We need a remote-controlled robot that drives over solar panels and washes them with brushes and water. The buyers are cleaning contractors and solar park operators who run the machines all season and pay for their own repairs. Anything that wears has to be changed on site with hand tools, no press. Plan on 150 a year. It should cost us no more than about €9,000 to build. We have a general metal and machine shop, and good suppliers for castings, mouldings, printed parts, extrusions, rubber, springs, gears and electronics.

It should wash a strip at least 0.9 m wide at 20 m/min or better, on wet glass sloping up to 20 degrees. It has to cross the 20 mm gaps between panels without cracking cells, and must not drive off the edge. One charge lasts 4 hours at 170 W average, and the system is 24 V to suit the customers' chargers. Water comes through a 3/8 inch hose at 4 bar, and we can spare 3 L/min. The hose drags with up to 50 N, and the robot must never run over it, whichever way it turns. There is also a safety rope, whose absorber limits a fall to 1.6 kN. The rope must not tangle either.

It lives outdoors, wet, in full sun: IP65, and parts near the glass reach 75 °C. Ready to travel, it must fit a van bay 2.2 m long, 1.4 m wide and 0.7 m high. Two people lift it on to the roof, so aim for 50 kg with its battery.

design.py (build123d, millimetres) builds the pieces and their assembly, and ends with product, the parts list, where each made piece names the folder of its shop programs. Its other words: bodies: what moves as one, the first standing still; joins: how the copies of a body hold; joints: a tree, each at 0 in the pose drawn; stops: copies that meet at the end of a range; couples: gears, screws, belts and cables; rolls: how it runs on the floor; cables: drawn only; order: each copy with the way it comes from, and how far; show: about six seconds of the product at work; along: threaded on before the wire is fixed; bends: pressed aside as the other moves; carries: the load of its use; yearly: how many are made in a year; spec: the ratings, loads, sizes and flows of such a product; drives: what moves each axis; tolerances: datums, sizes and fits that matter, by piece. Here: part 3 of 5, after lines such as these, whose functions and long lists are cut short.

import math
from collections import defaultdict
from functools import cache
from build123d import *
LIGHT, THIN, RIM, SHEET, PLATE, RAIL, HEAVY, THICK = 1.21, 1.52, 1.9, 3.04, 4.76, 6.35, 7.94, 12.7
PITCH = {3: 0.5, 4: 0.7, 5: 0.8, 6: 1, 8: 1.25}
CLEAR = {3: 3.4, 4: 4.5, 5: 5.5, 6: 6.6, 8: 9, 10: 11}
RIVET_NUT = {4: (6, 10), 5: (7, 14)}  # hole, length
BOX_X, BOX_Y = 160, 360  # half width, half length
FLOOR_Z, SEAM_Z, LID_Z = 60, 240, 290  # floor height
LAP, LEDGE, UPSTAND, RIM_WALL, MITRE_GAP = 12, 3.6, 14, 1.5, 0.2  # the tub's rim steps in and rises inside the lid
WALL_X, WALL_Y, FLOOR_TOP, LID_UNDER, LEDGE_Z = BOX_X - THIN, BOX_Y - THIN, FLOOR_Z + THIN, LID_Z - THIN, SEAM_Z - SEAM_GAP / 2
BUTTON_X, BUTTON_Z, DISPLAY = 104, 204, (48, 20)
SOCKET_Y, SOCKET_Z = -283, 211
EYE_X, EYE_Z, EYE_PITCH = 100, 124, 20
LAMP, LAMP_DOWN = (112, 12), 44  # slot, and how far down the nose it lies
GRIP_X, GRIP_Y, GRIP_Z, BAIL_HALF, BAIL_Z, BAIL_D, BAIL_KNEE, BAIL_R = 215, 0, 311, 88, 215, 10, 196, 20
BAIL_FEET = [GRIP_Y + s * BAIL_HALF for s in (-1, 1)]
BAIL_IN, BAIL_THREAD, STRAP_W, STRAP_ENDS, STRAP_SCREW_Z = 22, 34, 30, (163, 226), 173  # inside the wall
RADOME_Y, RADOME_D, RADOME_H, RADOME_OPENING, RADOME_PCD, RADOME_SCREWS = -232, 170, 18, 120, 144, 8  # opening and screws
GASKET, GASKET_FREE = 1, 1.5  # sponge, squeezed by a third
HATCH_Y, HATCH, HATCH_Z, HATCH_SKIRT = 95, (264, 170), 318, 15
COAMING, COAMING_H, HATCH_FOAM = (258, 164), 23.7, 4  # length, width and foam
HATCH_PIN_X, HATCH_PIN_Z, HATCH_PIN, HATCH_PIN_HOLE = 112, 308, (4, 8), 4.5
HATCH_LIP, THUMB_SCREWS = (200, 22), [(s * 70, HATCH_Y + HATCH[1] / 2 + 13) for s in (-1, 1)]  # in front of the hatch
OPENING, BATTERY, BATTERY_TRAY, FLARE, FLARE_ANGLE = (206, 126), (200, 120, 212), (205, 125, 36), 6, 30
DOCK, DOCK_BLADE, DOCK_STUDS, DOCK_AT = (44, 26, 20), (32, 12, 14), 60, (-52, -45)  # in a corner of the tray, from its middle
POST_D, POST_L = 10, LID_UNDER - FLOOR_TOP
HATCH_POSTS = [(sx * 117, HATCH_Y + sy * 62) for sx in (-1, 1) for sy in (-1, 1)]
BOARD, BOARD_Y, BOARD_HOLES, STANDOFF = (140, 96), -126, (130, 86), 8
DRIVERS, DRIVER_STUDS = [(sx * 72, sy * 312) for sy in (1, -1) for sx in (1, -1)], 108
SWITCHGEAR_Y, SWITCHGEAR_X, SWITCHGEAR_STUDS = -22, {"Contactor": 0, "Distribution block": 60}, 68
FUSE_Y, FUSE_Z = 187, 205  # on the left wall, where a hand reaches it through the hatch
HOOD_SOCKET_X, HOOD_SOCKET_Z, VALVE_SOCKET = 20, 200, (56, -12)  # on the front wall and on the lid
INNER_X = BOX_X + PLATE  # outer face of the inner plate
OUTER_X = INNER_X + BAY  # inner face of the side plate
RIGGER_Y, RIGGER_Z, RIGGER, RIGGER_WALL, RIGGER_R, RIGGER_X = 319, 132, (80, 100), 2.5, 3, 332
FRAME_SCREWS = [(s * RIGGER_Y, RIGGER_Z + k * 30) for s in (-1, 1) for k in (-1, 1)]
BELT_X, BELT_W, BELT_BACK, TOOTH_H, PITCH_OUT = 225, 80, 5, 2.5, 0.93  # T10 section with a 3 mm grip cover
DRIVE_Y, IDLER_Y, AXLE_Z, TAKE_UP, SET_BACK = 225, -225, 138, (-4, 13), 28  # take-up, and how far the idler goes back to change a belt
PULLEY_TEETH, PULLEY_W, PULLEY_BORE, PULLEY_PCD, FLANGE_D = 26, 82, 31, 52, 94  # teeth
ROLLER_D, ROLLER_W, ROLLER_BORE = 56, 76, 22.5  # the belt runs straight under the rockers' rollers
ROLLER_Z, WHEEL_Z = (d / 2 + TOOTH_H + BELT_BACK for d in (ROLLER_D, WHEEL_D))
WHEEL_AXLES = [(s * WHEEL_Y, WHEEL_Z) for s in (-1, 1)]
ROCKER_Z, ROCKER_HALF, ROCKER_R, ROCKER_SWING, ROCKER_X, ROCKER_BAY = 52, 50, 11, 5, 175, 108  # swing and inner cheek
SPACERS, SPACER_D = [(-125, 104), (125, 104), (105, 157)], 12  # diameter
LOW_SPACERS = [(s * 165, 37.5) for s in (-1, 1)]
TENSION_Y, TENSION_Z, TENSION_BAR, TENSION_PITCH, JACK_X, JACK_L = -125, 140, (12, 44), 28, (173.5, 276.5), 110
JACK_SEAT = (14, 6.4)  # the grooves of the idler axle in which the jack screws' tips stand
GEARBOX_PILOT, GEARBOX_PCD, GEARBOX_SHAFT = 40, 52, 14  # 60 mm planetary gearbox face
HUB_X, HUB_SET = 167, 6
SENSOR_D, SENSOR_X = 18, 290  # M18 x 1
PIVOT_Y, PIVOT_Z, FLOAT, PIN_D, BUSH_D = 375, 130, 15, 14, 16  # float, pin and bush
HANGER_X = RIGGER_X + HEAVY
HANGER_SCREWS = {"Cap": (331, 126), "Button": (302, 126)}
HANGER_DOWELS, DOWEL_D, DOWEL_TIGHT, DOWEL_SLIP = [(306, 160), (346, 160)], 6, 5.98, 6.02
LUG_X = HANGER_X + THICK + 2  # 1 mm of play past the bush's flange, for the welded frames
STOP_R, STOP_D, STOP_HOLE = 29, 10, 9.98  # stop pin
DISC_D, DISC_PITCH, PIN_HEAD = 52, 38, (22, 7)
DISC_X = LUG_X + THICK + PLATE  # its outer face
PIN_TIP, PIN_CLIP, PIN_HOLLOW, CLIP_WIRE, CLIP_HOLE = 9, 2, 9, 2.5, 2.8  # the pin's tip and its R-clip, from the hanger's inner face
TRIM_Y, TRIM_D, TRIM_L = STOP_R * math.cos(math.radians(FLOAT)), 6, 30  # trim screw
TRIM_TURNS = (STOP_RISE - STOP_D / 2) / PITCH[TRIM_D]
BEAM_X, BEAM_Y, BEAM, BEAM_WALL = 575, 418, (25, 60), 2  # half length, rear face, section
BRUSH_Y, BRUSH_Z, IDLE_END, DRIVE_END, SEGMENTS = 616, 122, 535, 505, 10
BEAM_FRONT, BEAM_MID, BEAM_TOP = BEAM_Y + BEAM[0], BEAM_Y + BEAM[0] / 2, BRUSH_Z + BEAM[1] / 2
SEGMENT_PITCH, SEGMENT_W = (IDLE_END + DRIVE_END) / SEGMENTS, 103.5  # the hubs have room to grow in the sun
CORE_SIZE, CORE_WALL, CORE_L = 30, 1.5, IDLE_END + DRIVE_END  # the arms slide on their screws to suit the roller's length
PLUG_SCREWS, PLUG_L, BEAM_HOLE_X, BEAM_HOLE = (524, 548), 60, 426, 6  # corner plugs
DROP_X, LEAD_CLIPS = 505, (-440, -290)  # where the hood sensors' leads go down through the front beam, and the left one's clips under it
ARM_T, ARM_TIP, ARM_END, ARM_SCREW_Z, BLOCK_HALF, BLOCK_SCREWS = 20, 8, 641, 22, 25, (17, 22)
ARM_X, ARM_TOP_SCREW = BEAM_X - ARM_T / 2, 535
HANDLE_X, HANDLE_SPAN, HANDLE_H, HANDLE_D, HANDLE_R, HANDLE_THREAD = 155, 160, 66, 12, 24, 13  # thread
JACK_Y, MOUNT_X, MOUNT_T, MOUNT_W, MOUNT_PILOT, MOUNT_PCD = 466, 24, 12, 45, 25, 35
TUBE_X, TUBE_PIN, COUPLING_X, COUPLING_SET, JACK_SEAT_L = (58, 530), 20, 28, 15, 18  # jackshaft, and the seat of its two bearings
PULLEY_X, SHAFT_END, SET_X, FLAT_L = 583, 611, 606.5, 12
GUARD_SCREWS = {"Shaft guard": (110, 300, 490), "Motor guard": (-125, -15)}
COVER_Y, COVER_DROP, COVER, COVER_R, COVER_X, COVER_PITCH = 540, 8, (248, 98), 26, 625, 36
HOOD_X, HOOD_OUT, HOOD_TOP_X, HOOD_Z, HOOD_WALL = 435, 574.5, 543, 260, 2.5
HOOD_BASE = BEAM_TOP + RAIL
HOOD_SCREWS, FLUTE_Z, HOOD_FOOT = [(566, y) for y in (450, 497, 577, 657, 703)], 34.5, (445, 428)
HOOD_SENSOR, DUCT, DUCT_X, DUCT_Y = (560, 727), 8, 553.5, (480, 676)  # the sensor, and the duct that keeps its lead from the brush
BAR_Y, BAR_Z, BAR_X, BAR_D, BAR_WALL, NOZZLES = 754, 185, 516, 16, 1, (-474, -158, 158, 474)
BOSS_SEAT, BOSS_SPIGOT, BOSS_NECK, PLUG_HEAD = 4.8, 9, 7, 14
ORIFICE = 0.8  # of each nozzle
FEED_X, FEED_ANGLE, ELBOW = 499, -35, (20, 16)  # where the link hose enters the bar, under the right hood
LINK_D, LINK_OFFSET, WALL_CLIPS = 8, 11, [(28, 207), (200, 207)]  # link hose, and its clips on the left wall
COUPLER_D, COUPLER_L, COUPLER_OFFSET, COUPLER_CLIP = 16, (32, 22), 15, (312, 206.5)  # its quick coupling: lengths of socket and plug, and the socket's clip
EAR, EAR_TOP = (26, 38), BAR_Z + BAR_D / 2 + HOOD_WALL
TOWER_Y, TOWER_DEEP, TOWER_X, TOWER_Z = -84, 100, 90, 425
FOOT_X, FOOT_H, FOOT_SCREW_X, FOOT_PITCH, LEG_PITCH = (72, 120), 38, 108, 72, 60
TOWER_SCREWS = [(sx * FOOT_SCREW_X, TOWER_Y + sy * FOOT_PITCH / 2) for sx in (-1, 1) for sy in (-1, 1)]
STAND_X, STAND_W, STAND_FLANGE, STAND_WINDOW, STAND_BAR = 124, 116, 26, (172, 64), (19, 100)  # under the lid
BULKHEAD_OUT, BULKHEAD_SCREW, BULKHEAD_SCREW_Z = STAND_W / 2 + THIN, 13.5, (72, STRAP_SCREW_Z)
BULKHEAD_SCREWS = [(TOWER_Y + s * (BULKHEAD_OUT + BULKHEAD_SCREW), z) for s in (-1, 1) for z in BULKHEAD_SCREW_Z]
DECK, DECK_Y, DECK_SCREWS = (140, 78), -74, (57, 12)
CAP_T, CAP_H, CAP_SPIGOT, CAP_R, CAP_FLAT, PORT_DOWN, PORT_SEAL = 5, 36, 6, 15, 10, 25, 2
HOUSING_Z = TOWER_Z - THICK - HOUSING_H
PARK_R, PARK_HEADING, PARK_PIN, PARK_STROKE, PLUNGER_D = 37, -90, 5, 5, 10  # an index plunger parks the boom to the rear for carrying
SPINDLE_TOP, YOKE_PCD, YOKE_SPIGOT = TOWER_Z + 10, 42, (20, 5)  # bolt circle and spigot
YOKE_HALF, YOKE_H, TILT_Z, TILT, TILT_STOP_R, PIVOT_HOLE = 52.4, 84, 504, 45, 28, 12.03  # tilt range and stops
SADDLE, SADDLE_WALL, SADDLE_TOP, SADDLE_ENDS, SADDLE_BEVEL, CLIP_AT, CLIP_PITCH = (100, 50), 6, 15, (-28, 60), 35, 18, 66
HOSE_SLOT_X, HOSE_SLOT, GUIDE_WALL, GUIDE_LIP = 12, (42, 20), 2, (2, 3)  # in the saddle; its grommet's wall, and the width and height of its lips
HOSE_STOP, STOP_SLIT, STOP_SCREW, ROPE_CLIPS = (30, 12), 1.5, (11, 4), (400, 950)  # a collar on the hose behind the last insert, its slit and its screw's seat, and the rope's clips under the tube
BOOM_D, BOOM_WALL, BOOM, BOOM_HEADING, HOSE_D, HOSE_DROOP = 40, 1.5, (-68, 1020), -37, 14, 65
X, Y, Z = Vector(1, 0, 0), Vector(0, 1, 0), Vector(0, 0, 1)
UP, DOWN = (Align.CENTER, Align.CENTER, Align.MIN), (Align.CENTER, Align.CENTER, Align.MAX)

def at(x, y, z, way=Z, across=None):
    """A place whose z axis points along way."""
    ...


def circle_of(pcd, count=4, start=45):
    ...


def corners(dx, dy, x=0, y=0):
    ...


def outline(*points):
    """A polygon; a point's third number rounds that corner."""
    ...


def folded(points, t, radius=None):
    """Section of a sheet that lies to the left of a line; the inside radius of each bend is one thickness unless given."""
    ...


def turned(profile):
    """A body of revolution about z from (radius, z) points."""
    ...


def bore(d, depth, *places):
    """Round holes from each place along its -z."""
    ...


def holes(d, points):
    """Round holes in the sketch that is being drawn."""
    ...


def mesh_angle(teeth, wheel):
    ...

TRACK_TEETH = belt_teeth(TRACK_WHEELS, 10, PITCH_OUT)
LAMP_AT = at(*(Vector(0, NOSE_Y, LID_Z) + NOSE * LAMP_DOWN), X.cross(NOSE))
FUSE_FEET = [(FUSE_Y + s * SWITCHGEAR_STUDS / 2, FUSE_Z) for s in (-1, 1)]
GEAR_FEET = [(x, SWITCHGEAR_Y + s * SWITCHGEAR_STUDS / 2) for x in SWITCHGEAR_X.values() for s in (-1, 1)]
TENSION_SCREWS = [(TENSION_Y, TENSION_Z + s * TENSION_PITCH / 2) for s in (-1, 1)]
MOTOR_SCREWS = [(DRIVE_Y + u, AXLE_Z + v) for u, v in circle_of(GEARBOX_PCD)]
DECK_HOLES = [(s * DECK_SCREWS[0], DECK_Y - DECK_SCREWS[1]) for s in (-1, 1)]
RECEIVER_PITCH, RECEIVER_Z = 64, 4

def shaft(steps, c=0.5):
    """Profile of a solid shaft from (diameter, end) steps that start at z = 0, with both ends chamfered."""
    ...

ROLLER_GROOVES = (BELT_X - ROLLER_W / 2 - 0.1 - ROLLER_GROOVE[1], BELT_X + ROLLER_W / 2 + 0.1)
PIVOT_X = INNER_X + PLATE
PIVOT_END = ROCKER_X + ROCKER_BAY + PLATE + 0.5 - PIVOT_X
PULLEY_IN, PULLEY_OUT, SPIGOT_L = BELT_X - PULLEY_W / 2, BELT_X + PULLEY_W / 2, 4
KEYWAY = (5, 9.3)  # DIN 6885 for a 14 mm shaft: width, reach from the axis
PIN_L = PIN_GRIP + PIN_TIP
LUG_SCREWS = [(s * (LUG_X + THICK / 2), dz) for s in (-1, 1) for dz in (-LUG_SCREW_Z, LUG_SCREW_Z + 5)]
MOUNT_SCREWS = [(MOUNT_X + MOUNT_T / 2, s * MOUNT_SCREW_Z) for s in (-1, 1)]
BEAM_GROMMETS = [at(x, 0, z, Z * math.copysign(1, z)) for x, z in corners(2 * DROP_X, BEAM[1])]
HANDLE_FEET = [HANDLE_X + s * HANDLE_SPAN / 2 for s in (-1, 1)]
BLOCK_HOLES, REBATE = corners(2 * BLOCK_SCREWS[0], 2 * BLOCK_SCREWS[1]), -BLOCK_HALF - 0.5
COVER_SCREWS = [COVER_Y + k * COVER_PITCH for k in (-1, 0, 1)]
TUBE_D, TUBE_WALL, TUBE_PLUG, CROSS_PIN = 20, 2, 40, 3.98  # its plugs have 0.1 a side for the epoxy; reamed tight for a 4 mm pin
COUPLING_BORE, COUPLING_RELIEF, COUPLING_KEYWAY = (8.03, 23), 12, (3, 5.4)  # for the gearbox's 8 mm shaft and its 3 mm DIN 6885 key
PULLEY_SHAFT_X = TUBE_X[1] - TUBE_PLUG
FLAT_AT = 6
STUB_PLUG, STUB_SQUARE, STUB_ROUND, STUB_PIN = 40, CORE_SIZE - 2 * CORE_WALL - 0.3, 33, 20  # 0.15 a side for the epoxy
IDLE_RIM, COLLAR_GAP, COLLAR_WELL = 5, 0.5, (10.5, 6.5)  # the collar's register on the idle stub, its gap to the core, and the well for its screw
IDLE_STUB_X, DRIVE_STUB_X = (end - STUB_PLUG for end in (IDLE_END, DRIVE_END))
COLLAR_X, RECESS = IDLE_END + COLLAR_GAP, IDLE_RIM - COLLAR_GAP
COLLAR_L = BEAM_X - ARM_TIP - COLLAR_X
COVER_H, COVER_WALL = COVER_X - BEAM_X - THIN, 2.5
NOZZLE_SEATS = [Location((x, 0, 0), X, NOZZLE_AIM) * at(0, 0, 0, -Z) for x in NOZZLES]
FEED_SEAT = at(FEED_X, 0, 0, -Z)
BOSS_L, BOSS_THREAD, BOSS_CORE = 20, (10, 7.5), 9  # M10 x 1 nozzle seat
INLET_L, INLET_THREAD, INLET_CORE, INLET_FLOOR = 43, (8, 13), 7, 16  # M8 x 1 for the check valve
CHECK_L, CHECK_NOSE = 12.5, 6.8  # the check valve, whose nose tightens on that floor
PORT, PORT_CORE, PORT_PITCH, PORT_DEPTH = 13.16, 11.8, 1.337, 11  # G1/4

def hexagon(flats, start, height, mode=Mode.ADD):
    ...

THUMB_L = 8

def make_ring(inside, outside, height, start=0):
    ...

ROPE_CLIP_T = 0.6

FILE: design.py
def make_rope_clip():
    """Its foot stands on z = 0, and the rope runs along x."""
    half = [(8, 17), (4.6, 14), (6.6, 9), (6.6, 0)]
    with BuildPart() as clip:
        extrude(Plane.YZ * folded([(-y, z) for y, z in half] + half[::-1], ROPE_CLIP_T), 5, both=True)
        bore(CLEAR[4], ROPE_CLIP_T, at(0, 0, ROPE_CLIP_T))
    return clip.part


def make_hose_grommet():
    """For the saddle's wall, from z = 0 up. Its rounded lips stand past the edges of saddle and tube, whatever the tilt."""
    (length, width), (lip, high) = HOSE_SLOT, GUIDE_LIP
    with BuildPart() as grommet:
        with BuildSketch(Plane.XY.offset(-high)):
            SlotOverall(length + 2 * lip, width + 2 * lip)
            SlotOverall(length - 2 * GUIDE_WALL, width - 2 * GUIDE_WALL, mode=Mode.SUBTRACT)
        extrude(amount=SADDLE_WALL + 2 * high)
        fillet([edge for face in grommet.faces().filter_by(Plane.XY) for edge in face.inner_wires()[0].edges()], 2.5)
        with BuildSketch():
            Rectangle(2 * length, 2 * width)
            SlotOverall(length, width, mode=Mode.SUBTRACT)
        extrude(amount=SADDLE_WALL, mode=Mode.SUBTRACT)
    return grommet.part


def make_hose_stop():
    """The screw draws the slit shut, and the bore into the hose's cover."""
    (d, length), (x, y) = HOSE_STOP, STOP_SCREW
    with BuildPart() as stop:
        add(make_ring(HOSE_D, d, length))
        Box(d, STOP_SLIT, length, align=(Align.MIN, Align.CENTER, Align.MIN), mode=Mode.SUBTRACT)
        bore(7.5, d, at(x, y + d, length / 2, Y))
        bore(CLEAR[4], y, at(x, y, length / 2, Y))
        bore(4, d, at(x, 0, length / 2, Y))
    return stop.part


# ================================================================ bought units
def make_travel_motor():
    """Gearbox, motor and brake behind the mounting face at z = 0."""
    with BuildPart() as motor:
        add(turned([(0, -180), (27, -180), (27, -142), (30, -142), (30, 0), (GEARBOX_PILOT / 2, 0), (GEARBOX_PILOT / 2, 5), (0, 5)]))
        with BuildSketch(Plane.XY.offset(-142)):
            RectangleRounded(60.4, 60.4, 6)
        extrude(amount=70)
        with Locations((0, 35, -125)):
            Box(30, 12, 24)
        bore(GEARBOX_SHAFT + 0.2, 30, at(0, 0, 5))
        bore(5, 12, *[at(u, v, 0) for u, v in circle_of(GEARBOX_PCD)])
    return motor.part


def make_travel_shaft():
    with BuildPart() as output:
        add(Pos(0, 0, -24) * turned(shaft([(GEARBOX_SHAFT, 62)])))
        with Locations((6.5, 0, 22.5)):
            Box(5, KEYWAY[0], 27)
    return output.part


def make_brush_motor():
    with BuildPart() as motor:
        add(turned([(0, -148), (19, -148), (21, -146), (21, -56), (20.5, -55), (21, -54), (21, 0), (MOUNT_PILOT / 2, 0), (MOUNT_PILOT / 2, 2), (0, 2)]))
        bore(8.2, 20, at(0, 0, 2))
        bore(4, 10, *[at(u, v, 0) for u, v in circle_of(MOUNT_PCD)])
    return motor.part


BRUSH_KEY = 5.2  # its top, from the axis


def make_brush_motor_shaft():
    with BuildPart() as output:
        add(Pos(0, 0, -17) * turned(shaft([(8, 43)])))
        with Locations((BRUSH_KEY - 1.5, 0, 16)):
            Box(3, COUPLING_KEYWAY[0], 16)
    return output.part


BATTERY_TOP = HATCH_Z - THIN - HATCH_FOAM + 1.2 - FLOOR_TOP - THIN


def make_battery():
    with BuildPart() as pack:
        Box(*BATTERY, align=UP)
        fillet(pack.edges(), 4)
        extrude(Plane.XZ * outline((-60, BATTERY[2]), (-60, BATTERY_TOP, 12), (60, BATTERY_TOP, 12), (60, BATTERY[2]), (48, BATTERY[2]), (48, BATTERY_TOP - 10, 5), (-48, BATTERY_TOP - 10, 5), (-48, BATTERY[2])), 10, both=True)
        with Locations(DOCK_AT):  # a notch and the socket for the dock; turned round, the pack stands on the dock and the hatch stays open
            Box(DOCK_STUDS + 16, DOCK[1] + 4, DOCK[2] + 1, align=UP, mode=Mode.SUBTRACT)
            Box(DOCK_BLADE[0] - 0.04, DOCK_BLADE[1] - 0.04, DOCK[2] + DOCK_BLADE[2] + 1, align=UP, mode=Mode.SUBTRACT)
    return pack.part


def flanged_unit(size, pitch, socket):
    """A case on a foot that two M4 studs hold, with its terminals on top."""
    with BuildPart() as unit:
        Box(pitch + 12, size[1], 3, align=UP)
        Box(*size, align=UP)
        with Locations((0, 0, size[2])):
            Box(*socket, align=UP)
        bore(CLEAR[4], 3, *[at(s * pitch / 2, 0, 3) for s in (-1, 1)])
    return unit.part


def make_battery_dock():
    """Its blade floats by 2 mm in the case."""
    with BuildPart() as dock:
        add(flanged_unit(DOCK, DOCK_STUDS, DOCK_BLADE))
        chamfer(dock.edges().group_by(Axis.Z)[-1], 2)
    return dock.part


DRIVER_H, GEAR_H = 36, 40


def make_motor_driver():
    return flanged_unit((90, 62, DRIVER_H - 8), DRIVER_STUDS, (70, 14, 8))


def make_contactor():
    return flanged_unit((48, 42, GEAR_H - 6), SWITCHGEAR_STUDS, (40, 30, 6))


def make_fuse_holder():
    return flanged_unit((50, 34, GEAR_H - 6), SWITCHGEAR_STUDS, (44, 26, 6))


def make_distribution_block():
    return flanged_unit((50, 40, GEAR_H - 10), SWITCHGEAR_STUDS, (46, 36, 10))


def make_receiver():
    return flanged_unit((46, 34, 12), RECEIVER_PITCH, (12, 8, 4))


def make_controller_board():
    with BuildPart() as board:
        with BuildSketch():
            Rectangle(*BOARD)
            holes(3.2, corners(*BOARD_HOLES))
        extrude(amount=1.6)
    return board.part


def make_button():
    with BuildPart() as button:
        add(turned([(0, -34), (8, -34), (8, -20), (11, -20), (11, 0), (16, 0), (16, 1.5), (14, 3), (11.5, 3), (11.5, 1.5), (9.5, 1.5), (9.5, 3), (0, 3)]))
    return button.part


def make_socket():
    with BuildPart() as socket:
        add(turned([(0, -18), (11, -18), (11, 0), (15, 0), (15, 3), (11, 3), (11, 15), (0, 15)]))
    return socket.part


PLUG_LENGTH = 66


def make_plug():
    with BuildPart() as plug:
        add(turned([(11, 0), (16, 0), (16, 18, 1), (14, 19), (13, 40), (9.5, 54), (7, 54), (7, PLUG_LENGTH), (0, PLUG_LENGTH), (0, 11), (11, 11)]))
    return plug.part


def make_plug_nut():
    with BuildPart() as nut:
        hexagon(21, 0, 14)
        bore(14, 12, at(0, 0, 0, -Z))
        bore(8.4, 14, at(0, 0, 14))
    return nut.part


LEAD_PLUG_AT, LEAD_PLUG_L = 4, 26


def make_lead_socket():
    with BuildPart() as socket:
        add(turned([(0, -10), (6, -10), (6, 0), (4, 0), (4, 11), (0, 11)]))
        hexagon(15, 0, 3)
    return socket.part


def make_lead_plug():
    with BuildPart() as plug:
        add(turned([(4, 0), (5, 0), (5, 16), (2.5, LEAD_PLUG_L), (0, LEAD_PLUG_L), (0, 7), (4, 7)]))
    return plug.part


PLUNGER_L = SPINDLE_TOP + PLATE - TOWER_Z - 1.3


def make_park_plunger():
    with BuildPart() as body:
        Cylinder(PLUNGER_D / 2, PLUNGER_L, align=DOWN)
        hexagon(12, 0, 4)
        bore(PARK_PIN + 0.1, PLUNGER_L + 4, at(0, 0, 4))
    return body.part

def make_park_pin():
    """Drawn pulled up, where a quarter turn of its knob keeps it during work."""
    knob = 4 + PARK_STROKE
    with BuildPart() as pin:
        add(turned([(0, -PLUNGER_L), (PARK_PIN / 2 - 0.5, -PLUNGER_L), (PARK_PIN / 2, 0.5 - PLUNGER_L), (PARK_PIN / 2, knob), (5, knob), (5, knob + 3), (7.5, knob + 5), (7.5, knob + 9, 1), (0, knob + 9)]))
    return pin.part


def make_display():
    with BuildPart() as display:
        Box(DISPLAY[0] + 4, DISPLAY[1] + 4, 1.5, align=UP)
        Box(DISPLAY[0] - 0.4, DISPLAY[1] - 0.4, 16, align=DOWN)
    return display.part


def make_status_lamp():
    with BuildPart() as lamp:
        with BuildSketch():
            SlotOverall(LAMP[0] + 5, LAMP[1] + 5)
        extrude(amount=1.5)
        with BuildSketch():
            SlotOverall(LAMP[0] - 0.4, LAMP[1] - 0.4)
        extrude(amount=-9)
    return lamp.part


def make_vent():
    with BuildPart() as vent:
        Cylinder(6, 9, align=DOWN)
        hexagon(17, 0, 6)
    return vent.part


SENSOR_H = 18


def make_edge_sensor():
    """It looks along +z."""
    with BuildPart() as sensor:
        add(turned([(0, -SENSOR_H), (SENSOR_D / 2 - 1, -SENSOR_H), (SENSOR_D / 2, 1 - SENSOR_H), (SENSOR_D / 2, 0), (0, 0)]))
        hexagon(21, 0, 3)
    return sensor.part


def make_nozzle():
    with BuildPart() as nozzle:
        Cylinder(5, 6, align=DOWN)
        hexagon(12, 0, 6)
        Cylinder(4.5, 10, align=UP)
        bore(4, 13, at(0, 0, -6, -Z))
        bore(ORIFICE, 16, at(0, 0, 10))
    return nozzle.part


VALVE_MID, VALVE_OUTLET, COIL_END = 40, (22, 64), 42


def make_water_valve():
    """Its G1/4 nipple points along -z, and is so long that the coil swings clear of the swivel housing as it is screwed in.
    A push-in swivel elbow takes the link hose away along -x."""
    with BuildPart() as valve:
        add(turned([(0, -9), (PORT / 2, -9), (PORT / 2, 0), (10.3, 0), (10.3, 2), (6, 2), (6, VALVE_OUTLET[1] + 6), (0, VALVE_OUTLET[1] + 6)]))
        hexagon(19, 2, 7)
        with Locations(at(0, 0, VALVE_OUTLET[1], -X)):
            Cylinder(5.8, VALVE_OUTLET[0], align=UP)
        with Locations((0, 0, VALVE_MID)):
            Box(22, 22, 32)
        with Locations((COIL_END - 16, 0, VALVE_MID)):
            Box(32, 24, 26)
        bore(6, VALVE_OUTLET[1] + 12, at(0, 0, -9, -Z))
        bore(5.5, VALVE_OUTLET[0], at(-VALVE_OUTLET[0], 0, VALVE_OUTLET[1], -X))
    return valve.part


def make_feed_elbow():
    """Its thread points along -z, and it takes the link hose from +x."""
    reach, height = ELBOW
    with BuildPart() as elbow:
        Cylinder(5, 6, align=DOWN)
        hexagon(12, 0, 5)
        Cylinder(5.9, height + 6, align=UP)
        with Locations(at(0, 0, height, X)):
            Cylinder(5.7, reach, align=UP)
        bore(6, height + 9, at(0, 0, -6, -Z))
        bore(5.5, reach, at(reach, 0, height, X))
    return elbow.part


def make_coupler_socket():
    """The hose enters at z = 0, and the thumb latch stands toward +y."""
    length = COUPLER_L[0]
    with BuildPart() as socket:
        add(turned([(2.75, 0), (6, 0), (6, 4), (COUPLER_D / 2, 6), (COUPLER_D / 2, length), (4.5, length), (4.5, length - 12), (2.75, length - 12)]))
        with Locations((0, COUPLER_D / 2, length - 6)):
            Box(9, 6, 9)
    return socket.part


def make_coupler_plug():
    """Its shoulder stands on z = 0."""
    with BuildPart() as plug:
        add(turned([(2.75, -11.5), (4.5, -11.5), (4.5, 0), (6.5, 0), (6.5, COUPLER_L[1] - 2), (5.5, COUPLER_L[1]), (2.75, COUPLER_L[1])]))
    return plug.part


def make_check_valve():
    with BuildPart() as valve:
        Cylinder(INLET_THREAD[0] / 2, 8, align=DOWN)
        Cylinder(CHECK_NOSE / 2, CHECK_L, align=DOWN)
        hexagon(4, 0, -2.5, Mode.SUBTRACT)
    return valve.part


TAIL_L = 32


def make_hose_tail():
    """G1/4 thread, hexagon and ferrule."""
    with BuildPart() as tail:
        Cylinder(PORT / 2, 9, align=DOWN)
        hexagon(17, 0, 7)
        Cylinder(8, TAIL_L, align=UP)
        bore(7, TAIL_L + 9, at(0, 0, TAIL_L))
    return tail.part


def make_hose_coupling():
    """Ferrule and G1/4 swivel nut."""
    with BuildPart() as coupling:
        Cylinder(8, 24, align=DOWN)
        Cylinder(6, 6, align=UP)
        hexagon(18, 6, 16)
        bore(HOSE_D, 23, at(0, 0, -24, -Z))
        bore(7, 30, at(0, 0, 22))
        bore(PORT, 10, at(0, 0, 22))
    return coupling.part


# ================================================================ where each copy sits, and the order of assembly
PLACES, BODIES, JOINS, ORDER, STANDARD = defaultdict(list), defaultdict(list, chassis=[]), [], [], {}
HERE, ROUND = Location(), Rot(0, 0, 180)
SWIVEL = Pos(0, TOWER_Y, 0) * Rot(0, 0, BOOM_HEADING)
TILTING = SWIVEL * Pos(0, 0, TILT_Z)
BATTERY_AT, VALVE_AT = Pos(0, HATCH_Y, FLOOR_TOP + THIN), at(0, TOWER_Y + CAP_FLAT + PORT_SEAL, HOUSING_Z - PORT_DOWN, Y)
ELBOW_AT = Pos(FEED_X, BAR_Y, BAR_Z - BOSS_SEAT - BOSS_L) * Rot(0, 0, FEED_ANGLE) * Rot(180, 0, 0)
GUARD_UNDER = BEAM_TOP - BEAM[1] - LIGHT
COUPLER_AT = at(-BOX_X - COUPLER_D / 2 - 1.1, COUPLER_CLIP[0] - 12, COUPLER_CLIP[1] - COUPLER_OFFSET, Y, -X)


def point(frame, *p):
    return [round(v, 3) for v in (frame * Pos(*p)).position]


def heading(frame, way):
    return [round(v, 4) for v in (frame * Pos(way)).position - frame.position]


class Bench:
    """A run of assembly steps in one frame. With a name it is built aside, as a group."""

    def __init__(self, name=None, frame=HERE, body="chassis"):
        self.name, self.frame, self.body, self.steps = name, frame, body, [] if name else ORDER

    def copy(self, piece, place, body=None):
        PLACES[piece].append(self.frame * place)
        BODIES[body or self.body].append(name := f"{piece}-{len(PLACES[piece])}")
        return name

    def step(self, names, way, travel, **how):
        self.steps.append({"put": names, **(how or ({"from": heading(self.frame, way), "travel": travel} if self.steps else {}))})

    def fit(self, piece, *places, way=None, travel=30, join=None, body=None, **how):
        """Copies that come in along way, or else along their own z. join: (copy, kind)."""
        names = []
        for place in places:
            names.append(self.copy(piece, place, body))
            self.step(names[-1:], way or Plane(place).z_dir, travel, **how)
            if join:
                JOINS.append([names[-1], *join])
        return names[0] if len(names) == 1 else names

    def standard(self, piece, size, *places, **how):
        STANDARD[piece] = size
        return self.fit(piece, *places, **how)

    def screw(self, kind, d, length, *places, **how):
        how.setdefault("travel", length + 4)
        return self.standard(f"{kind} screw M{d}x{length}, thread lock", f"{'ISO4762' if kind == 'Cap' else 'ISO7380'} M{d}x{length}", *places, **how)

    def lock_nut(self, d, *places, **how):
        return self.standard(f"Lock nut M{d}", f"ISO10511 M{d}", *places, travel=10 + d, **how)

    def clinch(self, d, sheet, *places, **how):
        return self.standard(f"Clinch nut M{d}", f"CLINCH M{d}", *places, travel=6, join=(sheet, "press"), **how)

    def rivet_nut(self, d, wall, *places):
        return self.fit(f"Rivet nut M{d}", *places, travel=RIVET_NUT[d][1] + 2, join=(wall, "crimp"))

    def set_screw(self, d, length, place, **how):
        return self.standard(f"Set screw M{d}x{length}, thread lock", f"ISO4026 M{d}x{length}", place, travel=2 * length, **how)

    def lead_socket(self, place):
        self.fit("Lead socket", place)
        self.standard("Thin nut M12", "ISO4035 M12x1.5", place * at(0, 0, -THIN, -Z), travel=12)

    def bearing(self, size, place, way, inner, outer, travel=20):
        """inner, outer: the body of each ring."""
        rings = [self.copy(f"Bearing {size} {ring} ring", place, body) for ring, body in (("inner", inner), ("outer", outer))]
        self.step(rings, way, travel)
        return rings

    def mount(self, group, way=None, travel=0, **how):
        ORDER.append({"group": group.name, "steps": group.steps})
        self.step(["@" + group.name], way, travel, **how)


def press(*pairs):
    # Inner rings on axles and spindle are only a push fit, kept by a shoulder or a circlip
    JOINS.extend([a, b, "press"] for a, b in pairs)


JOINTS, STOPS, COUPLES, DRIVES, BENDS, WHEELS = [], [], [], [], [], []


def hinge(name, on, moves, frame, centre, axis=X, **more):
    JOINTS.append({"name": name, "type": "hinge", "on": on, "moves": moves, "at": point(frame, *centre), "axis": list(axis), **more})


def road_roller(name, frame, carrier, piece, axle, start, y, z):
    """A roller or end wheel caught between its two bearings, which circlips keep on the axle."""
    bench, ends = Bench(name, frame, carrier), (BELT_X - ROLLER_W / 2, BELT_X + ROLLER_W / 2 - 8)
    roller = bench.fit(piece, at(ends[0], y, z, X), body=name)
    near = bench.bearing("6000", at(ends[0], y, z, X), -X, carrier, name)
    pin = bench.fit(axle, at(start, y, z, X), travel=110)
    far = bench.bearing("6000", at(ends[1], y, z, X), X, carrier, name, 35)
    press((near[0], pin), (far[0], pin), (near[1], roller), (far[1], roller))
    bench.fit("Roller circlip", *[at(x + 0.05, y, z, X) for x in ROLLER_GROOVES], in_place="opened")
    hinge(name, carrier, name, frame, (BELT_X, y, z), -X)
    return bench, roller


def flange_screws(bench, kind, length, wheel, x, way):
    bench.screw(kind, 5, length, *[at(*point(wheel, u, v, x - PULLEY_IN), way) for u, v in circle_of(PULLEY_PCD)])


def build_side(side, frame, hand):
    """One track with its frame and drive. The motor's end is +y in frame; hand: 1 if that is forward, else -1."""
    straps = [hand * y for y in BAIL_FEET]
    track, idler, rocker = f"{side} track", f"{side} idler", f"{side} rocker"
    outside, inside = (lambda points, x: [at(x, y, z, X) for y, z in points]), (lambda points, x: [at(x, y, z, -X) for y, z in points])
    on_tub, weldment = Bench(None, frame), Bench(f"{side} side frame", frame)
    plate, caps = weldment.fit("Inner plate", at(BOX_X, 0, 0, X)), {}
    for s in (1, -1):  # TIG fillets
        tube = weldment.fit("Outrigger", at(INNER_X, s * RIGGER_Y, RIGGER_Z, X), join=(plate, "weld"))
        caps[s] = weldment.fit("Outrigger cap", at(RIGGER_X if s > 0 else HANGER_X, s * RIGGER_Y, RIGGER_Z, X * s, Y * s), way=X, join=(tube, "weld"))
    weldment.rivet_nut(5, plate, *inside(FRAME_SCREWS + [(y, STRAP_SCREW_Z) for y in straps] + [(hand * y, z) for y, z in BULKHEAD_SCREWS], BOX_X))  # set after anodising
    for s, cap in caps.items():
        weldment.standard("Hanger dowel", f"ISO2338 {DOWEL_D}x20", *outside([(s * y, z) for y, z in HANGER_DOWELS], RIGGER_X), travel=12, join=(cap, "press"))
        weldment.fit("Edge sensor", at(SENSOR_X, s * RIGGER_Y, RIGGER_Z - RIGGER[1] / 2, -Z))
    weldment.fit("Pivot collar", at(INNER_X, 0, ROCKER_Z, X))

    bogie, rollers = Bench(rocker, frame, rocker), []
    cheeks = [bogie.fit("Rocker cheek", at(ROCKER_X - PLATE, 0, ROCKER_Z, X))]
    bogie.fit("Rocker bush", at(ROCKER_X, 0, ROCKER_Z, X), join=(cheeks[0], "press"))
    bogie.fit("Rocker pivot", at(PIVOT_X, 0, ROCKER_Z, X), body="chassis")
    axles = [(s * ROCKER_HALF, ROLLER_Z) for s in (-1, 1)]
    for k, (y, z) in enumerate(axles):
        group, roller = road_roller(f"{side} roller {k + 2}", frame, rocker, "Road roller", "Rocker axle", ROCKER_X, y, z)
        bogie.mount(group, X, 30)
        rollers.append((group.name, roller))
    bogie.screw("Button", 5, 12, *inside(axles, ROCKER_X - PLATE))
    outer = Bench(f"{side} outer cheek", frame, rocker)
    cheeks.append(outer.fit("Rocker cheek", at(ROCKER_X + ROCKER_BAY, 0, ROCKER_Z, X)))
    outer.fit("Rocker bush", at(ROCKER_X + ROCKER_BAY, 0, ROCKER_Z, -X), join=(cheeks[1], "press"))
    bogie.mount(outer, X, 20)
    bogie.screw("Button", 5, 12, *outside(axles, ROCKER_X + ROCKER_BAY + PLATE))
    bogie.fit("Large washer M6", at(PIVOT_X + PIVOT_END, 0, ROCKER_Z, X), body="chassis")
    bogie.screw("Button", 6, 12, at(PIVOT_X + PIVOT_END + 1.6, 0, ROCKER_Z, X), body="chassis")
    weldment.mount(bogie, X, 30)
    weldment.screw("Button", 8, 20, at(BOX_X, 0, ROCKER_Z, -X))
    for k, (y, z) in zip((1, 4), WHEEL_AXLES):
        group, roller = road_roller(f"{side} roller {k}", frame, "chassis", "End wheel", "Fixed axle", INNER_X, y, z)
        weldment.mount(group, X, 30)
        weldment.screw("Button", 5, 12, at(BOX_X, y, z, -X))
        rollers.append((group.name, roller))
    weldment.fit("Track spacer", *outside(LOW_SPACERS, INNER_X))
    weldment.screw("Button", 6, 16, *inside(LOW_SPACERS, BOX_X))
    on_tub.mount(weldment, X, 40)
    on_tub.screw("Button", 5, 16, *inside(FRAME_SCREWS, WALL_X))
    on_tub.fit("Track spacer", *outside(SPACERS, INNER_X))
    on_tub.screw("Button", 6, 16, *inside(SPACERS, WALL_X))
    on_tub.fit("Tension bar", at(INNER_X, TENSION_Y, TENSION_Z, X))
    on_tub.screw("Button", 5, 16, *inside(TENSION_SCREWS, WALL_X))
    on_tub.fit("Grip strap", *outside([(y, BAIL_Z) for y in straps], WALL_X - RAIL), way=-X)
    on_tub.screw("Button", 5, 20, *inside([(y, STRAP_SCREW_Z) for y in straps], WALL_X - RAIL))

    turn = Rot(0, 0, 90 + (mesh_angle(TRACK_TEETH, 2) - 90) % (360 / PULLEY_TEETH))
    on_axis = lambda x: at(x, DRIVE_Y, AXLE_Z, X) * turn
    motor = [on_tub.copy("Travel gearmotor", at(WALL_X, DRIVE_Y, AXLE_Z, X)), on_tub.copy("Travel gearmotor shaft", on_axis(WALL_X), track)]
    on_tub.steps.append({"put": motor, "path": [heading(frame, X * -45), [0, 0, 160]]})
    on_tub.screw("Cap", 5, 16, *outside(MOTOR_SCREWS, INNER_X))
    wheel = Bench(f"{side} drive wheel", frame, track)
    pulley = wheel.fit("Track pulley", on_axis(PULLEY_IN))
    rings = wheel.bearing("6003", on_axis(PULLEY_OUT - 10), X, "chassis", track)
    press((rings[1], pulley), (rings[0], wheel.fit("Drive stub", at(OUTER_X, DRIVE_Y, AXLE_Z, -X), way=X, body="chassis")))
    wheel.fit("Pulley flange", on_axis(PULLEY_IN - RIM), way=-X)
    wheel.fit("Drive hub", on_axis(HUB_X), way=-X)
    flange_screws(wheel, "Cap", 16, on_axis(PULLEY_IN), PULLEY_IN - RIM - 4, -X)
    on_tub.mount(wheel, X, 130)
    on_tub.set_screw(4, 6, on_axis(HUB_X + HUB_SET) * at(15, 0, 0, X), body=track)

    on_idler = lambda x: at(x, IDLER_Y, AXLE_Z, X) * Rot(0, 0, mesh_angle(TRACK_TEETH, 3))
    wheel = Bench(idler, frame, idler)
    idle = wheel.fit("Track pulley", on_idler(PULLEY_IN))
    near = wheel.bearing("6003", on_idler(PULLEY_IN), -X, "chassis", idler)
    axle = wheel.fit("Idler axle", on_idler(INNER_X - SPIGOT_L), travel=115, body="chassis")
    far = wheel.bearing("6003", on_idler(PULLEY_OUT - 10), X, "chassis", idler, 30)
    press((near[0], axle), (far[0], axle), (near[1], idle), (far[1], idle))
    wheel.fit("Pulley flange", on_idler(PULLEY_IN - RIM), way=-X)
    flange_screws(wheel, "Button", 12, on_idler(PULLEY_IN), PULLEY_IN - RIM, -X)
    on_tub.mount(wheel, X, 130)
    # Endless: it is slipped on before the outer flanges, with the idler set back and the end wheel below it unscrewed
    belt = on_tub.fit("Track belt", at(BELT_X, 0, 0, X), in_place="wound")
    for axis, body in ((on_axis, track), (on_idler, idler)):
        on_wheel_end = Bench(None, frame, body)
        on_wheel_end.fit("Pulley flange", axis(PULLEY_OUT))
        flange_screws(on_wheel_end, "Button", 12, axis(PULLEY_IN), PULLEY_OUT + RIM, X)
    # A ball-end driver reaches the jack screws from above, beside the belt, with the side plate on.
    on_tub.fit("Jack screw, thread lock", *[at(x, IDLER_Y + JACK_SEAT[0] / 2 + JACK_L, AXLE_Z, Y) for x in JACK_X], travel=JACK_L + 4)
    cover = on_tub.fit("Side plate", at(OUTER_X, 0, 0, X))
    on_tub.screw("Button", 6, 16, *outside(SPACERS + LOW_SPACERS, OUTER_X + RAIL))
    on_tub.screw("Button", 5, 16, *outside(TENSION_SCREWS + WHEEL_AXLES, OUTER_X + RAIL))
    for end in (DRIVE_Y, AXLE_Z), (IDLER_Y, AXLE_Z):
        on_tub.standard("Washer M8", "ISO7089 M8", *outside([end], OUTER_X + RAIL))
        on_tub.screw("Cap", 8, 20, *outside([end], OUTER_X + RAIL + 1.6))

    hinge(track, "chassis", track, frame, (BELT_X, DRIVE_Y, AXLE_Z), -X)
    hinge(idler, "chassis", idler, frame, (BELT_X, IDLER_Y, AXLE_Z), -X)
    JOINTS.insert(0, {"name": rocker, "type": "hinge", "on": "chassis", "moves": rocker, "at": point(frame, BELT_X, 0, ROCKER_Z), "axis": [1, 0, 0], "range": [-ROCKER_SWING, ROCKER_SWING], "holds_by": "load"})
    STOPS.extend({"joint": rocker, "at": s * ROCKER_SWING, "between": [cheeks[1], cover]} for s in (-1, 1))
    COUPLES.extend({"follows": name, "drive": track, "between": [follower, pulley], "belt": belt} for name, follower in [(idler, idle)] + rollers)
    BENDS.extend([belt, roller] for _, roller in rollers[:2])
    WHEELS.extend(map(list, rollers))
    DRIVES.append({"joint": track, "by": motor, "rated": 9, "peak": 20, "speed": 562, "brake": True})  # 0.32 N m x 32 x 0.9 at 3000 rpm: 24.4 m/min


def build_tower_frame(main):
    """Two stands and two bulkheads, welded into one, tie the bridge to both side frames and to the floor."""
    frame, under = Bench("tower frame"), LID_UNDER - SHEET
    arches = [frame.fit("Tower bulkhead", at(0, TOWER_Y - BULKHEAD_OUT, 0, Y, -X))]
    stands = frame.fit("Tower stand", *[at(s * STAND_X, TOWER_Y, FLOOR_TOP + POST_L / 2, X * -s, Z) for s in (-1, 1)], way=Y)
    arches.append(frame.fit("Tower bulkhead", at(0, TOWER_Y + BULKHEAD_OUT, 0, -Y, X), way=Y))
    JOINS.extend([stand, arch, "weld"] for stand in stands for arch in arches)  # TIG stitches, from outside
    for s, stand in zip((-1, 1), stands):  # after anodising
        screws, backing = [(x, y) for x, y in TOWER_SCREWS if x * s > 0], Bench(f"stand bar {s}")
        frame.clinch(5, stand, *[Pos(x, y, FLOOR_TOP + SHEET) for x, y in screws], path=[[0, 0, 6], [-s * 40, 0, 0], [0, 0, -40]])
        bar = backing.fit("Stand bar", Pos(s * FOOT_SCREW_X, TOWER_Y, under - PLATE), join=(stand, "glue"))
        backing.clinch(5, bar, *[at(x, y, under - PLATE, -Z) for x, y in screws])
        frame.mount(backing, path=[[0, 0, -100], [-s * 60, 0, 0], [0, 0, -160]])
    main.mount(frame, Z, 200)
    main.screw("Button", 5, 10, *[at(x, y, FLOOR_Z, -Z) for x, y in TOWER_SCREWS])
    main.screw("Button", 5, 16, *[at(s * (WALL_X - THIN), y, z, X * -s) for s in (-1, 1) for y, z in BULKHEAD_SCREWS])


def build_box_inside(main):
    for eye in (Pos(s * EYE_X, -BOX_Y, EYE_Z) for s in (-1, 1)):
        main.fit("Eye plate", eye * at(0, THIN, 0, Y), travel=10)
        main.fit("Rope eye", eye, way=-Y)
        main.screw("Button", 5, 10, *[eye * at(s * EYE_PITCH / 2, -SHEET, 0, -Y) for s in (-1, 1)])
    main.fit("Hose clip", *[at(-BOX_X, y, z, -X) for y, z in WALL_CLIPS], travel=14)
    main.lock_nut(4, *[at(-BOX_X - 1, y, z, -X) for y, z in WALL_CLIPS])
    main.fit("Fuse holder", at(-WALL_X, FUSE_Y, FUSE_Z, X))
    main.lock_nut(4, *[at(3 - WALL_X, y, z, X) for y, z in FUSE_FEET])
    for s in (-1, 1):
        main.lead_socket(at(s * HOOD_SOCKET_X, BOX_Y, HOOD_SOCKET_Z, Y))
    main.fit("Membrane vent", at(0, BOX_Y, EYE_Z, Y))
    main.standard("Thin nut M12", "ISO4035 M12x1.5", at(0, WALL_Y, EYE_Z, -Y), travel=10)
    for piece, s in (("Power button", -1), ("Stop button", 1)):
        main.fit(piece, at(s * BUTTON_X, -BOX_Y, BUTTON_Z, -Y), travel=40)
        main.fit("Panel nut", at(s * BUTTON_X, -WALL_Y, BUTTON_Z, Y), travel=36)
    main.fit("Charge display", at(0, -BOX_Y, BUTTON_Z, -Y), join=("Tub-1", "glue"))
    for frame, s in ((HERE, 1), (ROUND, -1)):
        wall, bail = Bench(None, frame), Bench(f"{'right' if s > 0 else 'left'} grip", frame * Pos(BOX_X, s * GRIP_Y, BAIL_Z))
        wall.fit("Grommet", *[at(WALL_X, k * RIGGER_Y, RIGGER_Z, -X) for k in (-1, 1)], travel=8, join=("Tub-1", "snap"))
        wall.fit("Brush socket", at(BOX_X, SOCKET_Y, SOCKET_Z, X))
        wall.fit("Panel nut", at(WALL_X, SOCKET_Y, SOCKET_Z, -X), travel=20)
        rod = bail.fit("Grip bail", HERE)
        bail.fit("Rubber grip", at(GRIP_X - BOX_X, 0, GRIP_Z - BAIL_Z, Y), along=rod, join=(rod, "glue"))
        bail.standard("Nut M10", "ISO4032 M10", *[at(0, k * BAIL_HALF, 0, X) for k in (-1, 1)], way=-X, travel=BAIL_THREAD)
        wall.mount(bail, X, 30)
        wall.lock_nut(BAIL_D, *[at(WALL_X - RAIL, s * y, BAIL_Z, -X) for y in BAIL_FEET])
    build_tower_frame(main)
    under_arch = lambda forward: [[0, 0, 60], [0, forward, 0], [0, 0, 180]]  # board and switchgear go in by way of the battery's place
    main.fit("Controller board", Pos(0, BOARD_Y, FLOOR_Z + STANDOFF), path=under_arch(HATCH_Y - BOARD_Y))
    main.screw("Button", 3, 6, *[Pos(x, y, FLOOR_Z + STANDOFF + 1.6) for x, y in corners(*BOARD_HOLES, 0, BOARD_Y)])
    for piece, x in SWITCHGEAR_X.items():
        main.fit(piece, Location((x, SWITCHGEAR_Y, FLOOR_TOP), 90), path=under_arch(HATCH_Y - SWITCHGEAR_Y))
    main.lock_nut(4, *[Pos(x, y, FLOOR_TOP + 3) for x, y in GEAR_FEET])
    for x, y in HATCH_POSTS:
        main.fit("Post", Pos(x, y, FLOOR_TOP), travel=200)
        main.screw("Button", 5, 12, at(x, y, FLOOR_Z, -Z))
    for piece, turn, wall in (("Side rim", 90, WALL_X), ("Side rim", -90, WALL_X), ("End rim", 0, WALL_Y), ("End rim", 180, WALL_Y)):
        strip = main.fit(piece, Rot(0, 0, turn) * Pos(0, wall, LEDGE_Z), join=("Tub-1", "glue"))
    main.fit("Lid seal", Pos(0, 0, LEDGE_Z + UPSTAND), join=(strip, "glue"), travel=60)


def build_lid(main):
    lid, dome, rim = Bench("lid"), Bench("radome", Pos(0, RADOME_Y, LID_Z + GASKET)), Bench("coaming")
    dome.fit("Radome", HERE)
    dome.fit("Radio receiver", at(0, 0, RECEIVER_Z, -Z))
    dome.standard("Tapping screw 4.2x13", "TAPPING 4.2x13", *[at(s * RECEIVER_PITCH / 2, 0, RECEIVER_Z - 3, -Z) for s in (-1, 1)])
    top = lid.fit("Lid", HERE)
    lid.clinch(4, top, *[at(x, y, LID_UNDER, -Z) for x, y in DECK_HOLES])
    lid.fit("Blind clinch nut", *[at(x, y, LID_UNDER, -Z) for x, y in THUMB_SCREWS], travel=6, join=(top, "press"))
    lid.fit("Status lamp", LAMP_AT, join=(top, "glue"))
    lid.fit("Radome gasket", Pos(0, RADOME_Y, LID_Z))
    lid.mount(dome, Z, 30)
    lid.standard("Tapping screw 4.2x13", "TAPPING 4.2x13", *[at(u, RADOME_Y + v, LID_UNDER, -Z) for u, v in circle_of(RADOME_PCD, RADOME_SCREWS)])
    lid.lead_socket(Pos(*VALVE_SOCKET, LID_Z))
    lid.fit("Bridge deck", Pos(0, DECK_Y, LID_Z))
    lid.screw("Cap", 4, 10, *[Pos(x, y, LID_Z + PLATE) for x, y in DECK_HOLES])
    frame = rim.fit("Coaming", Pos(0, HATCH_Y, LID_Z), join=(top, "glue"))
    rim.fit("Hatch pin", *[at(s * HATCH_PIN_X, HATCH_Y - COAMING[1] / 2 + THIN, HATCH_PIN_Z, -Y) for s in (-1, 1)], way=Y, travel=10, join=(frame, "press"))
    lid.mount(rim, Z, 50)
    main.mount(lid, Z, 100)
    main.screw("Button", 5, 12, *[Pos(x, y, LID_Z + THIN) for x, y in HATCH_POSTS])


def build_hatch(main):
    """Last of all, as at every change of battery."""
    hatch = Bench("hatch")
    main.fit("Battery", BATTERY_AT, travel=270)
    cover = hatch.fit("Hatch cover", at(0, HATCH_Y, HATCH_Z, -Z))
    hatch.fit("Hatch foam", at(0, HATCH_Y, HATCH_Z - THIN, -Z), join=(cover, "glue"))
    main.mount(hatch, turn={"at": [0, HATCH_Y - HATCH[1] / 2 + THIN, HATCH_PIN_Z], "axis": [1, 0, 0], "angle": 9}, path=[[0, -6, 0], [0, 0, 40]])
    main.fit("Thumb screw", *[Pos(x, y, LID_Z + THIN) for x, y in THUMB_SCREWS], travel=THUMB_L + 4)

def build_module(end, frame):
    """One brush module on its two hangers. The drive is at +x in frame."""
    arm, brush, jack = f"{end} arm", f"{end} brush", f"{end} jackshaft"
    on_chassis, beam = Bench(None, frame), Bench(f"{end} module", frame, arm)
    on_jack, on_brush = (lambda x, way=X: at(x, JACK_Y, BRUSH_Z, way)), (lambda x, way=X: at(x, BRUSH_Y, BRUSH_Z, way))
    upright = lambda x, s: at(x if s > 0 else -x - THICK, PIVOT_Y, PIVOT_Z, X)
    tube, trims = beam.fit("Front brush beam" if end == "front" else "Brush beam", Pos(0, BEAM_MID, BRUSH_Z)), []
    beam.rivet_nut(4, tube, *[at(x, BEAM_MID, BEAM_TOP - BEAM[1], -Z) for row in GUARD_SCREWS.values() for x in row])
    if end == "front":
        beam.fit("Grommet", *[Pos(0, BEAM_MID, BRUSH_Z) * place for place in BEAM_GROMMETS], travel=8, join=(tube, "snap"))
        seats = [at(x, BEAM_MID, BEAM_TOP - BEAM[1], -Z, -X) for x in LEAD_CLIPS]
        beam.rivet_nut(4, tube, *seats)
        beam.fit("Hose clip", *seats)
        beam.screw("Cap", 4, 12, *[place * Pos(0, 0, 1) for place in seats])
    for s in (1, -1):
        hanger = Bench(f"{end} hanger {s}", frame)
        plate = hanger.fit("Hanger", upright(HANGER_X, s))
        hanger.fit("Pivot bush", at(s * (HANGER_X + THICK), PIVOT_Y, PIVOT_Z, X * s), join=(plate, "press"))
        trim = (s * (HANGER_X + THICK / 2), PIVOT_Y + TRIM_Y)
        trims.append(f"{end} trim {len(trims) + 1}")
        nut = hanger.standard(f"Thin nut M{TRIM_D}", f"ISO4035 M{TRIM_D}", at(*trim, PIVOT_Z - 26, -Z), body=trims[-1])
        screw = hanger.fit("Trim screw", at(*trim, PIVOT_Z - STOP_D / 2 - TRIM_L, -Z), travel=TRIM_L + 4, body=trims[-1])
        # The nut jams against the hanger. Three more turns in would lift the brush for parking; the range leaves them out
        hinge(trims[-1], "chassis", trims[-1], frame, (*trim, PIVOT_Z), Z, type="screw", pitch=PITCH[TRIM_D], range=[-round(360 * TRIM_TURNS), 0], holds_by=[screw, nut])
        on_chassis.mount(hanger, X * s, 30)
        for kind, (y, z) in HANGER_SCREWS.items():
            on_chassis.screw(kind, 6, 20, at(s * (HANGER_X + THICK), y, z, X * s))
        lug = beam.fit("Pivot lug", upright(LUG_X, s), way=-Y)
        pin = beam.fit("Stop pin", at(s * (LUG_X + THICK), PIVOT_Y + STOP_R, PIVOT_Z, X * -s), way=X * s, join=(lug, "press"))
        beam.fit("Pivot disc", at(s * (LUG_X + THICK), PIVOT_Y, PIVOT_Z, X * s))  # lined up on a pin
        beam.screw("Button", 5, 16, *[at(s * DISC_X, PIVOT_Y, PIVOT_Z + k * DISC_PITCH / 2, X * s) for k in (-1, 1)])
        beam.screw("Cap", 6, 12, *[at(x, BEAM_Y + BEAM_WALL, BRUSH_Z + dz, Y) for x, dz in LUG_SCREWS if x * s > 0], travel=40)
        beam.fit("Corner plug", at(s * BEAM_X, BEAM_MID, BRUSH_Z, Y * -s, X * s), way=X * s, travel=70)
        if end == "rear":
            beam.screw("Cap", 5, 12, *[Pos(s * x, BEAM_MID, BEAM_TOP) for x in PLUG_SCREWS])
    STOPS.extend([{"joint": arm, "at": FLOAT, "between": [pin, plate]}, {"joint": arm, "at": -FLOAT, "between": [pin, screw]}])
    beam.fit("Large washer M6", *[Pos(x, BEAM_MID, BEAM_TOP) for x in HANDLE_FEET])
    beam.fit("Bow handle", Pos(HANDLE_X, BEAM_MID, BEAM_TOP + 1.6))
    beam.screw("Cap", 6, 12, *[at(x, BEAM_MID, BEAM_TOP - BEAM_WALL, -Z) for x in HANDLE_FEET], travel=80)
    beam.fit("Motor mount", on_jack(MOUNT_X), way=Y)
    beam.screw("Cap", 5, 12, *[at(x, BEAM_FRONT - BEAM_WALL, BRUSH_Z + dz, -Y) for x, dz in MOUNT_SCREWS], travel=40)
    motor = [beam.copy("Brush gearmotor", on_jack(MOUNT_X)), beam.copy("Brush gearmotor shaft", on_jack(MOUNT_X), jack)]
    beam.step(motor, -X, 40)
    beam.screw("Cap", 4, 20, *[on_jack(MOUNT_X + MOUNT_T) * Pos(u, v, 0) for u, v in circle_of(MOUNT_PCD)])
    arm_screws = lambda s: beam.screw("Button", 6, 40, *[at(s * ARM_X, BEAM_Y, BRUSH_Z + k * ARM_SCREW_Z, -Y) for k in (-1, 1)])
    drive_arm = beam.fit("Drive arm", on_brush(BEAM_X, -X), way=X, travel=70)
    arm_screws(1)
    shaft = Bench(jack, frame, jack)
    hollow = shaft.fit("Jackshaft", on_jack(TUBE_X[0]))
    for piece, x, way, pin_x in (("Motor coupling", COUPLING_X, -X, TUBE_X[0] + TUBE_PIN), ("Pulley shaft", PULLEY_SHAFT_X, X, TUBE_X[1] - TUBE_PIN)):
        tip = shaft.fit(piece, on_jack(x), way=way, travel=TUBE_PLUG + 10, join=(hollow, "glue"))  # the epoxy sets with the shaft in V-blocks
        press((shaft.standard("Cross pin", "ISO2338 4x20", at(pin_x, JACK_Y - TUBE_D / 2, BRUSH_Z, Y), join=(tip, "press")), hollow))
    for depth in (JACK_SEAT_L, JACK_SEAT_L / 2):  # the pair takes the moment of the overhung pulley; it is pressed on with the shaft standing on its coupling
        rings = shaft.bearing("6002", on_jack(BEAM_X - depth), X, jack, arm, 60)
        press((rings[0], tip), (rings[1], drive_arm))
    beam.mount(shaft, X, BEAM_X)  # through the drive arm, pushed home by the outer rings while the coupling slides on to the gearbox's shaft
    beam.set_screw(4, 6, at(COUPLING_X + COUPLING_SET, JACK_Y + BRUSH_KEY + 6, BRUSH_Z, Y), body=jack)
    for piece, row in GUARD_SCREWS.items():
        beam.fit(piece, Pos(0, BEAM_MID, BRUSH_Z), way=Y, travel=80)
        seats = [at(x, BEAM_MID, GUARD_UNDER, -Z, -X) for x in row]
        if end == "front":
            beam.fit("Hose clip", *seats)
            seats = [place * Pos(0, 0, 1) for place in seats]
        beam.screw("Cap", 4, 12, *seats)
    beam.screw("Cap", 4, 10, Pos(MOUNT_X + MOUNT_T / 2, JACK_Y, BEAM_TOP))
    beam.fit("Idle arm", on_brush(-BEAM_X), way=-X)
    arm_screws(-1)

    roller, stubs = Bench(brush, frame, brush), []
    core = roller.fit("Brush core", on_brush(-IDLE_END))
    for piece, s, start in (("Driven brush stub", 1, DRIVE_STUB_X), ("Idle brush stub", -1, IDLE_STUB_X)):  # the epoxy sets with the shaft between centres
        stubs.append(roller.fit(piece, on_brush(s * start, X * s), travel=STUB_PLUG + 10, join=(core, "glue")))
        roller.standard("Core pin", f"ISO2338 4x{CORE_SIZE}", at(s * (start + STUB_PLUG - STUB_PIN), BRUSH_Y - CORE_SIZE / 2, BRUSH_Z, Y), travel=CORE_SIZE + 4, join=(stubs[-1], "press"))
    for k in range(SEGMENTS):
        roller.fit("Brush segment", on_brush(DRIVE_END - (k + 0.5) * SEGMENT_PITCH - SEGMENT_W / 2), way=-X, travel=(SEGMENTS - k) * SEGMENT_PITCH + 40)
    idle = Bench(f"{end} idle end", frame, brush)
    for s, bench, carrier in ((1, roller, stubs[0]), (-1, idle, idle.fit("Brush collar", on_brush(-COLLAR_X, -X)))):
        block = bench.fit("Bearing block", on_brush(s * (BEAM_X - ARM_T), X * s), travel=65, body=arm)
        rings = bench.bearing("6002", on_brush(s * (BEAM_X - ARM_TIP - 9), X * s), X * s, brush, arm, 60)
        press((rings[0], carrier), (rings[1], block))
    roller.mount(idle, -X, 15)
    roller.screw("Cap", 6, 35, on_brush(COLLAR_WELL[1] - COLLAR_X - COLLAR_L, -X))
    beam.mount(roller, -Z, 160)  # it drops out again with arms and hoods left on
    beam.screw("Cap", 5, 20, *[on_brush(-BEAM_X, -X) * Pos(u, v, 0) for u, v in BLOCK_HOLES])
    beam.fit("Cover plate", at(BEAM_X, COVER_Y, BRUSH_Z - COVER_DROP, X), travel=45)
    beam.screw("Cap", 5, 20, *[on_brush(BEAM_X + THIN) * Pos(u, v, 0) for u, v in BLOCK_HOLES])
    pulleys = []
    for spacer, start, axis, body in (("Short spacer", BEAM_X, on_jack, jack), ("Long spacer", BEAM_X - ARM_TIP, on_brush, brush)):
        beam.fit(spacer, axis(start), travel=50, body=body)
        pulleys.append(beam.fit("Brush pulley", axis(PULLEY_X), travel=35, body=body))
        beam.set_screw(5, 8, axis(SET_X) * at(FLAT_AT + 8, 0, 0, X), body=body)
    belt = beam.fit("Brush belt", at(PULLEY_X + 9.5, 0, 0, X), in_place="wound")  # endless: it goes on together with both pulleys
    beam.fit("Belt cover", at(BEAM_X + THIN, COVER_Y, BRUSH_Z - COVER_DROP, X), travel=50)
    beam.screw("Cap", 4, 12, *[at(BEAM_X + THIN + COVER_WALL, y, BRUSH_Z - COVER_DROP, X) for y in COVER_SCREWS], travel=62)
    if end == "front":
        build_hoods(beam)
    on_chassis.mount(beam, Y, 100)
    for s in (1, -1):
        on_chassis.fit("Pivot pin", at(s * (DISC_X + PIN_HEAD[1]), PIVOT_Y, PIVOT_Z, X * -s), way=X * s, travel=PIN_L, body=arm)
        on_chassis.fit("R-clip", at(s * (HANGER_X - PIN_CLIP), PIVOT_Y, PIVOT_Z, X), in_place="opened", body=arm)
    if end == "front":  # the socket stays on the box, and the plug on the module's hose
        coupler, seat_at = Bench("quick coupling"), at(-BOX_X, *COUPLER_CLIP, -X)
        halves = [coupler.copy("Coupler socket", COUPLER_AT), coupler.copy("Coupler plug", COUPLER_AT * Pos(0, 0, COUPLER_L[0]))]
        coupler.step(halves, Y, 0)
        coupler.fit("Coupler clip", seat_at, way=-Y, join=(halves[0], "clamp"))
        on_chassis.mount(coupler, -X, 14)
        on_chassis.lock_nut(4, seat_at * Pos(0, 0, 1))
    plug = at(-BOX_X - 4, -SOCKET_Y, SOCKET_Z, -X)
    on_chassis.fit("Brush plug", plug)
    on_chassis.fit("Brush plug nut", plug * Pos(0, 0, PLUG_LENGTH - 12))
    if end == "front":
        on_chassis.fit("Lead plug", *[at(s * HOOD_SOCKET_X, BOX_Y + LEAD_PLUG_AT, HOOD_SOCKET_Z, Y) for s in (-1, 1)], travel=12)

    # The arm rests on its two trim screws and rides up over what is in its way. As drawn the bristles just touch the glass;
    # each turn back lets them in by 8.3 mm, so two turns give the working depth, and all the way back the arm has its whole float.
    hinge(arm, "chassis", arm, frame, (0, PIVOT_Y, PIVOT_Z), heading(frame, X), range=[-FLOAT, FLOAT], holds_by="load", after={trim: -round(360 * TRIM_TURNS) for trim in trims})
    hinge(brush, arm, brush, frame, (0, BRUSH_Y, BRUSH_Z))
    hinge(jack, arm, jack, frame, (0, JACK_Y, BRUSH_Z))
    COUPLES.append({"follows": jack, "drive": brush, "between": pulleys, "belt": belt})
    DRIVES.append({"joint": brush, "by": motor, "rated": 2.4, "peak": 5, "speed": 2100})  # 0.27 N m x 10 x 0.9 at 3500 rpm: 350 rpm


def build_hoods(beam):
    bar, hoods = Bench("spray bar", Pos(0, BAR_Y, BAR_Z), beam.body), Bench("hoods", HERE, beam.body)
    tube = bar.fit("Spray bar", HERE)
    bar.fit("Bar plug", at(BAR_X + PLUG_HEAD, 0, 0, -X), way=X, join=(tube, "weld"))  # TIG, all round
    bar.fit("Bar plug", at(-BAR_X - PLUG_HEAD, 0, 0, X), way=-X, join=(tube, "weld"))
    bar.fit("Inlet stub", Pos(0, 0, BOSS_SEAT), join=(tube, "weld"))
    bar.fit("Nozzle boss", *[place * Pos(0, 0, BOSS_SEAT) for place in (*NOZZLE_SEATS, FEED_SEAT)], join=(tube, "weld"))
    bar.fit("Check valve", Pos(0, 0, BOSS_SEAT + INLET_L - INLET_FLOOR + CHECK_L))
    bar.fit("Fan nozzle", *[place * Pos(0, 0, BOSS_SEAT + BOSS_L) for place in NOZZLE_SEATS])  # in locking thread sealant, each fan along the bar
    bar.fit("Feed elbow", bar.frame.inverse() * ELBOW_AT)
    hoods.mount(bar, Z, 0)
    for s, hood in ((1, "Right hood"), (-1, "Left hood")):
        plate = beam.fit("Hood plate", Pos(0, 0, BEAM_TOP) if s > 0 else Pos(0, 0, HOOD_BASE) * Rot(0, 180, 0), way=Z, travel=110)
        beam.screw("Cap", 5, 16, *[Pos(s * x, BEAM_MID, HOOD_BASE) for x in PLUG_SCREWS])
        beam.screw("Cap", 5, 12, Pos(s * ARM_X, ARM_TOP_SCREW, HOOD_BASE))
        beam.fit("Edge sensor", at(s * HOOD_SENSOR[0], HOOD_SENSOR[1], BEAM_TOP, -Z))
        beam.fit("Lead duct", at(s * DUCT_X, DUCT_Y[0], HOOD_BASE + DUCT / 2, Y), way=Z, join=(plate, "glue"))
        hoods.fit(hood, HERE, travel=50)
        hoods.screw("Button", 5, 12, Pos(s * (BAR_X + PLUG_HEAD / 2), BAR_Y, EAR_TOP))
    beam.mount(hoods, Z, 120)
    beam.screw("Cap", 4, 8, *[Pos(s * x, y, HOOD_BASE + HOOD_WALL) for s in (1, -1) for x, y in HOOD_SCREWS + [HOOD_FOOT]], travel=110)
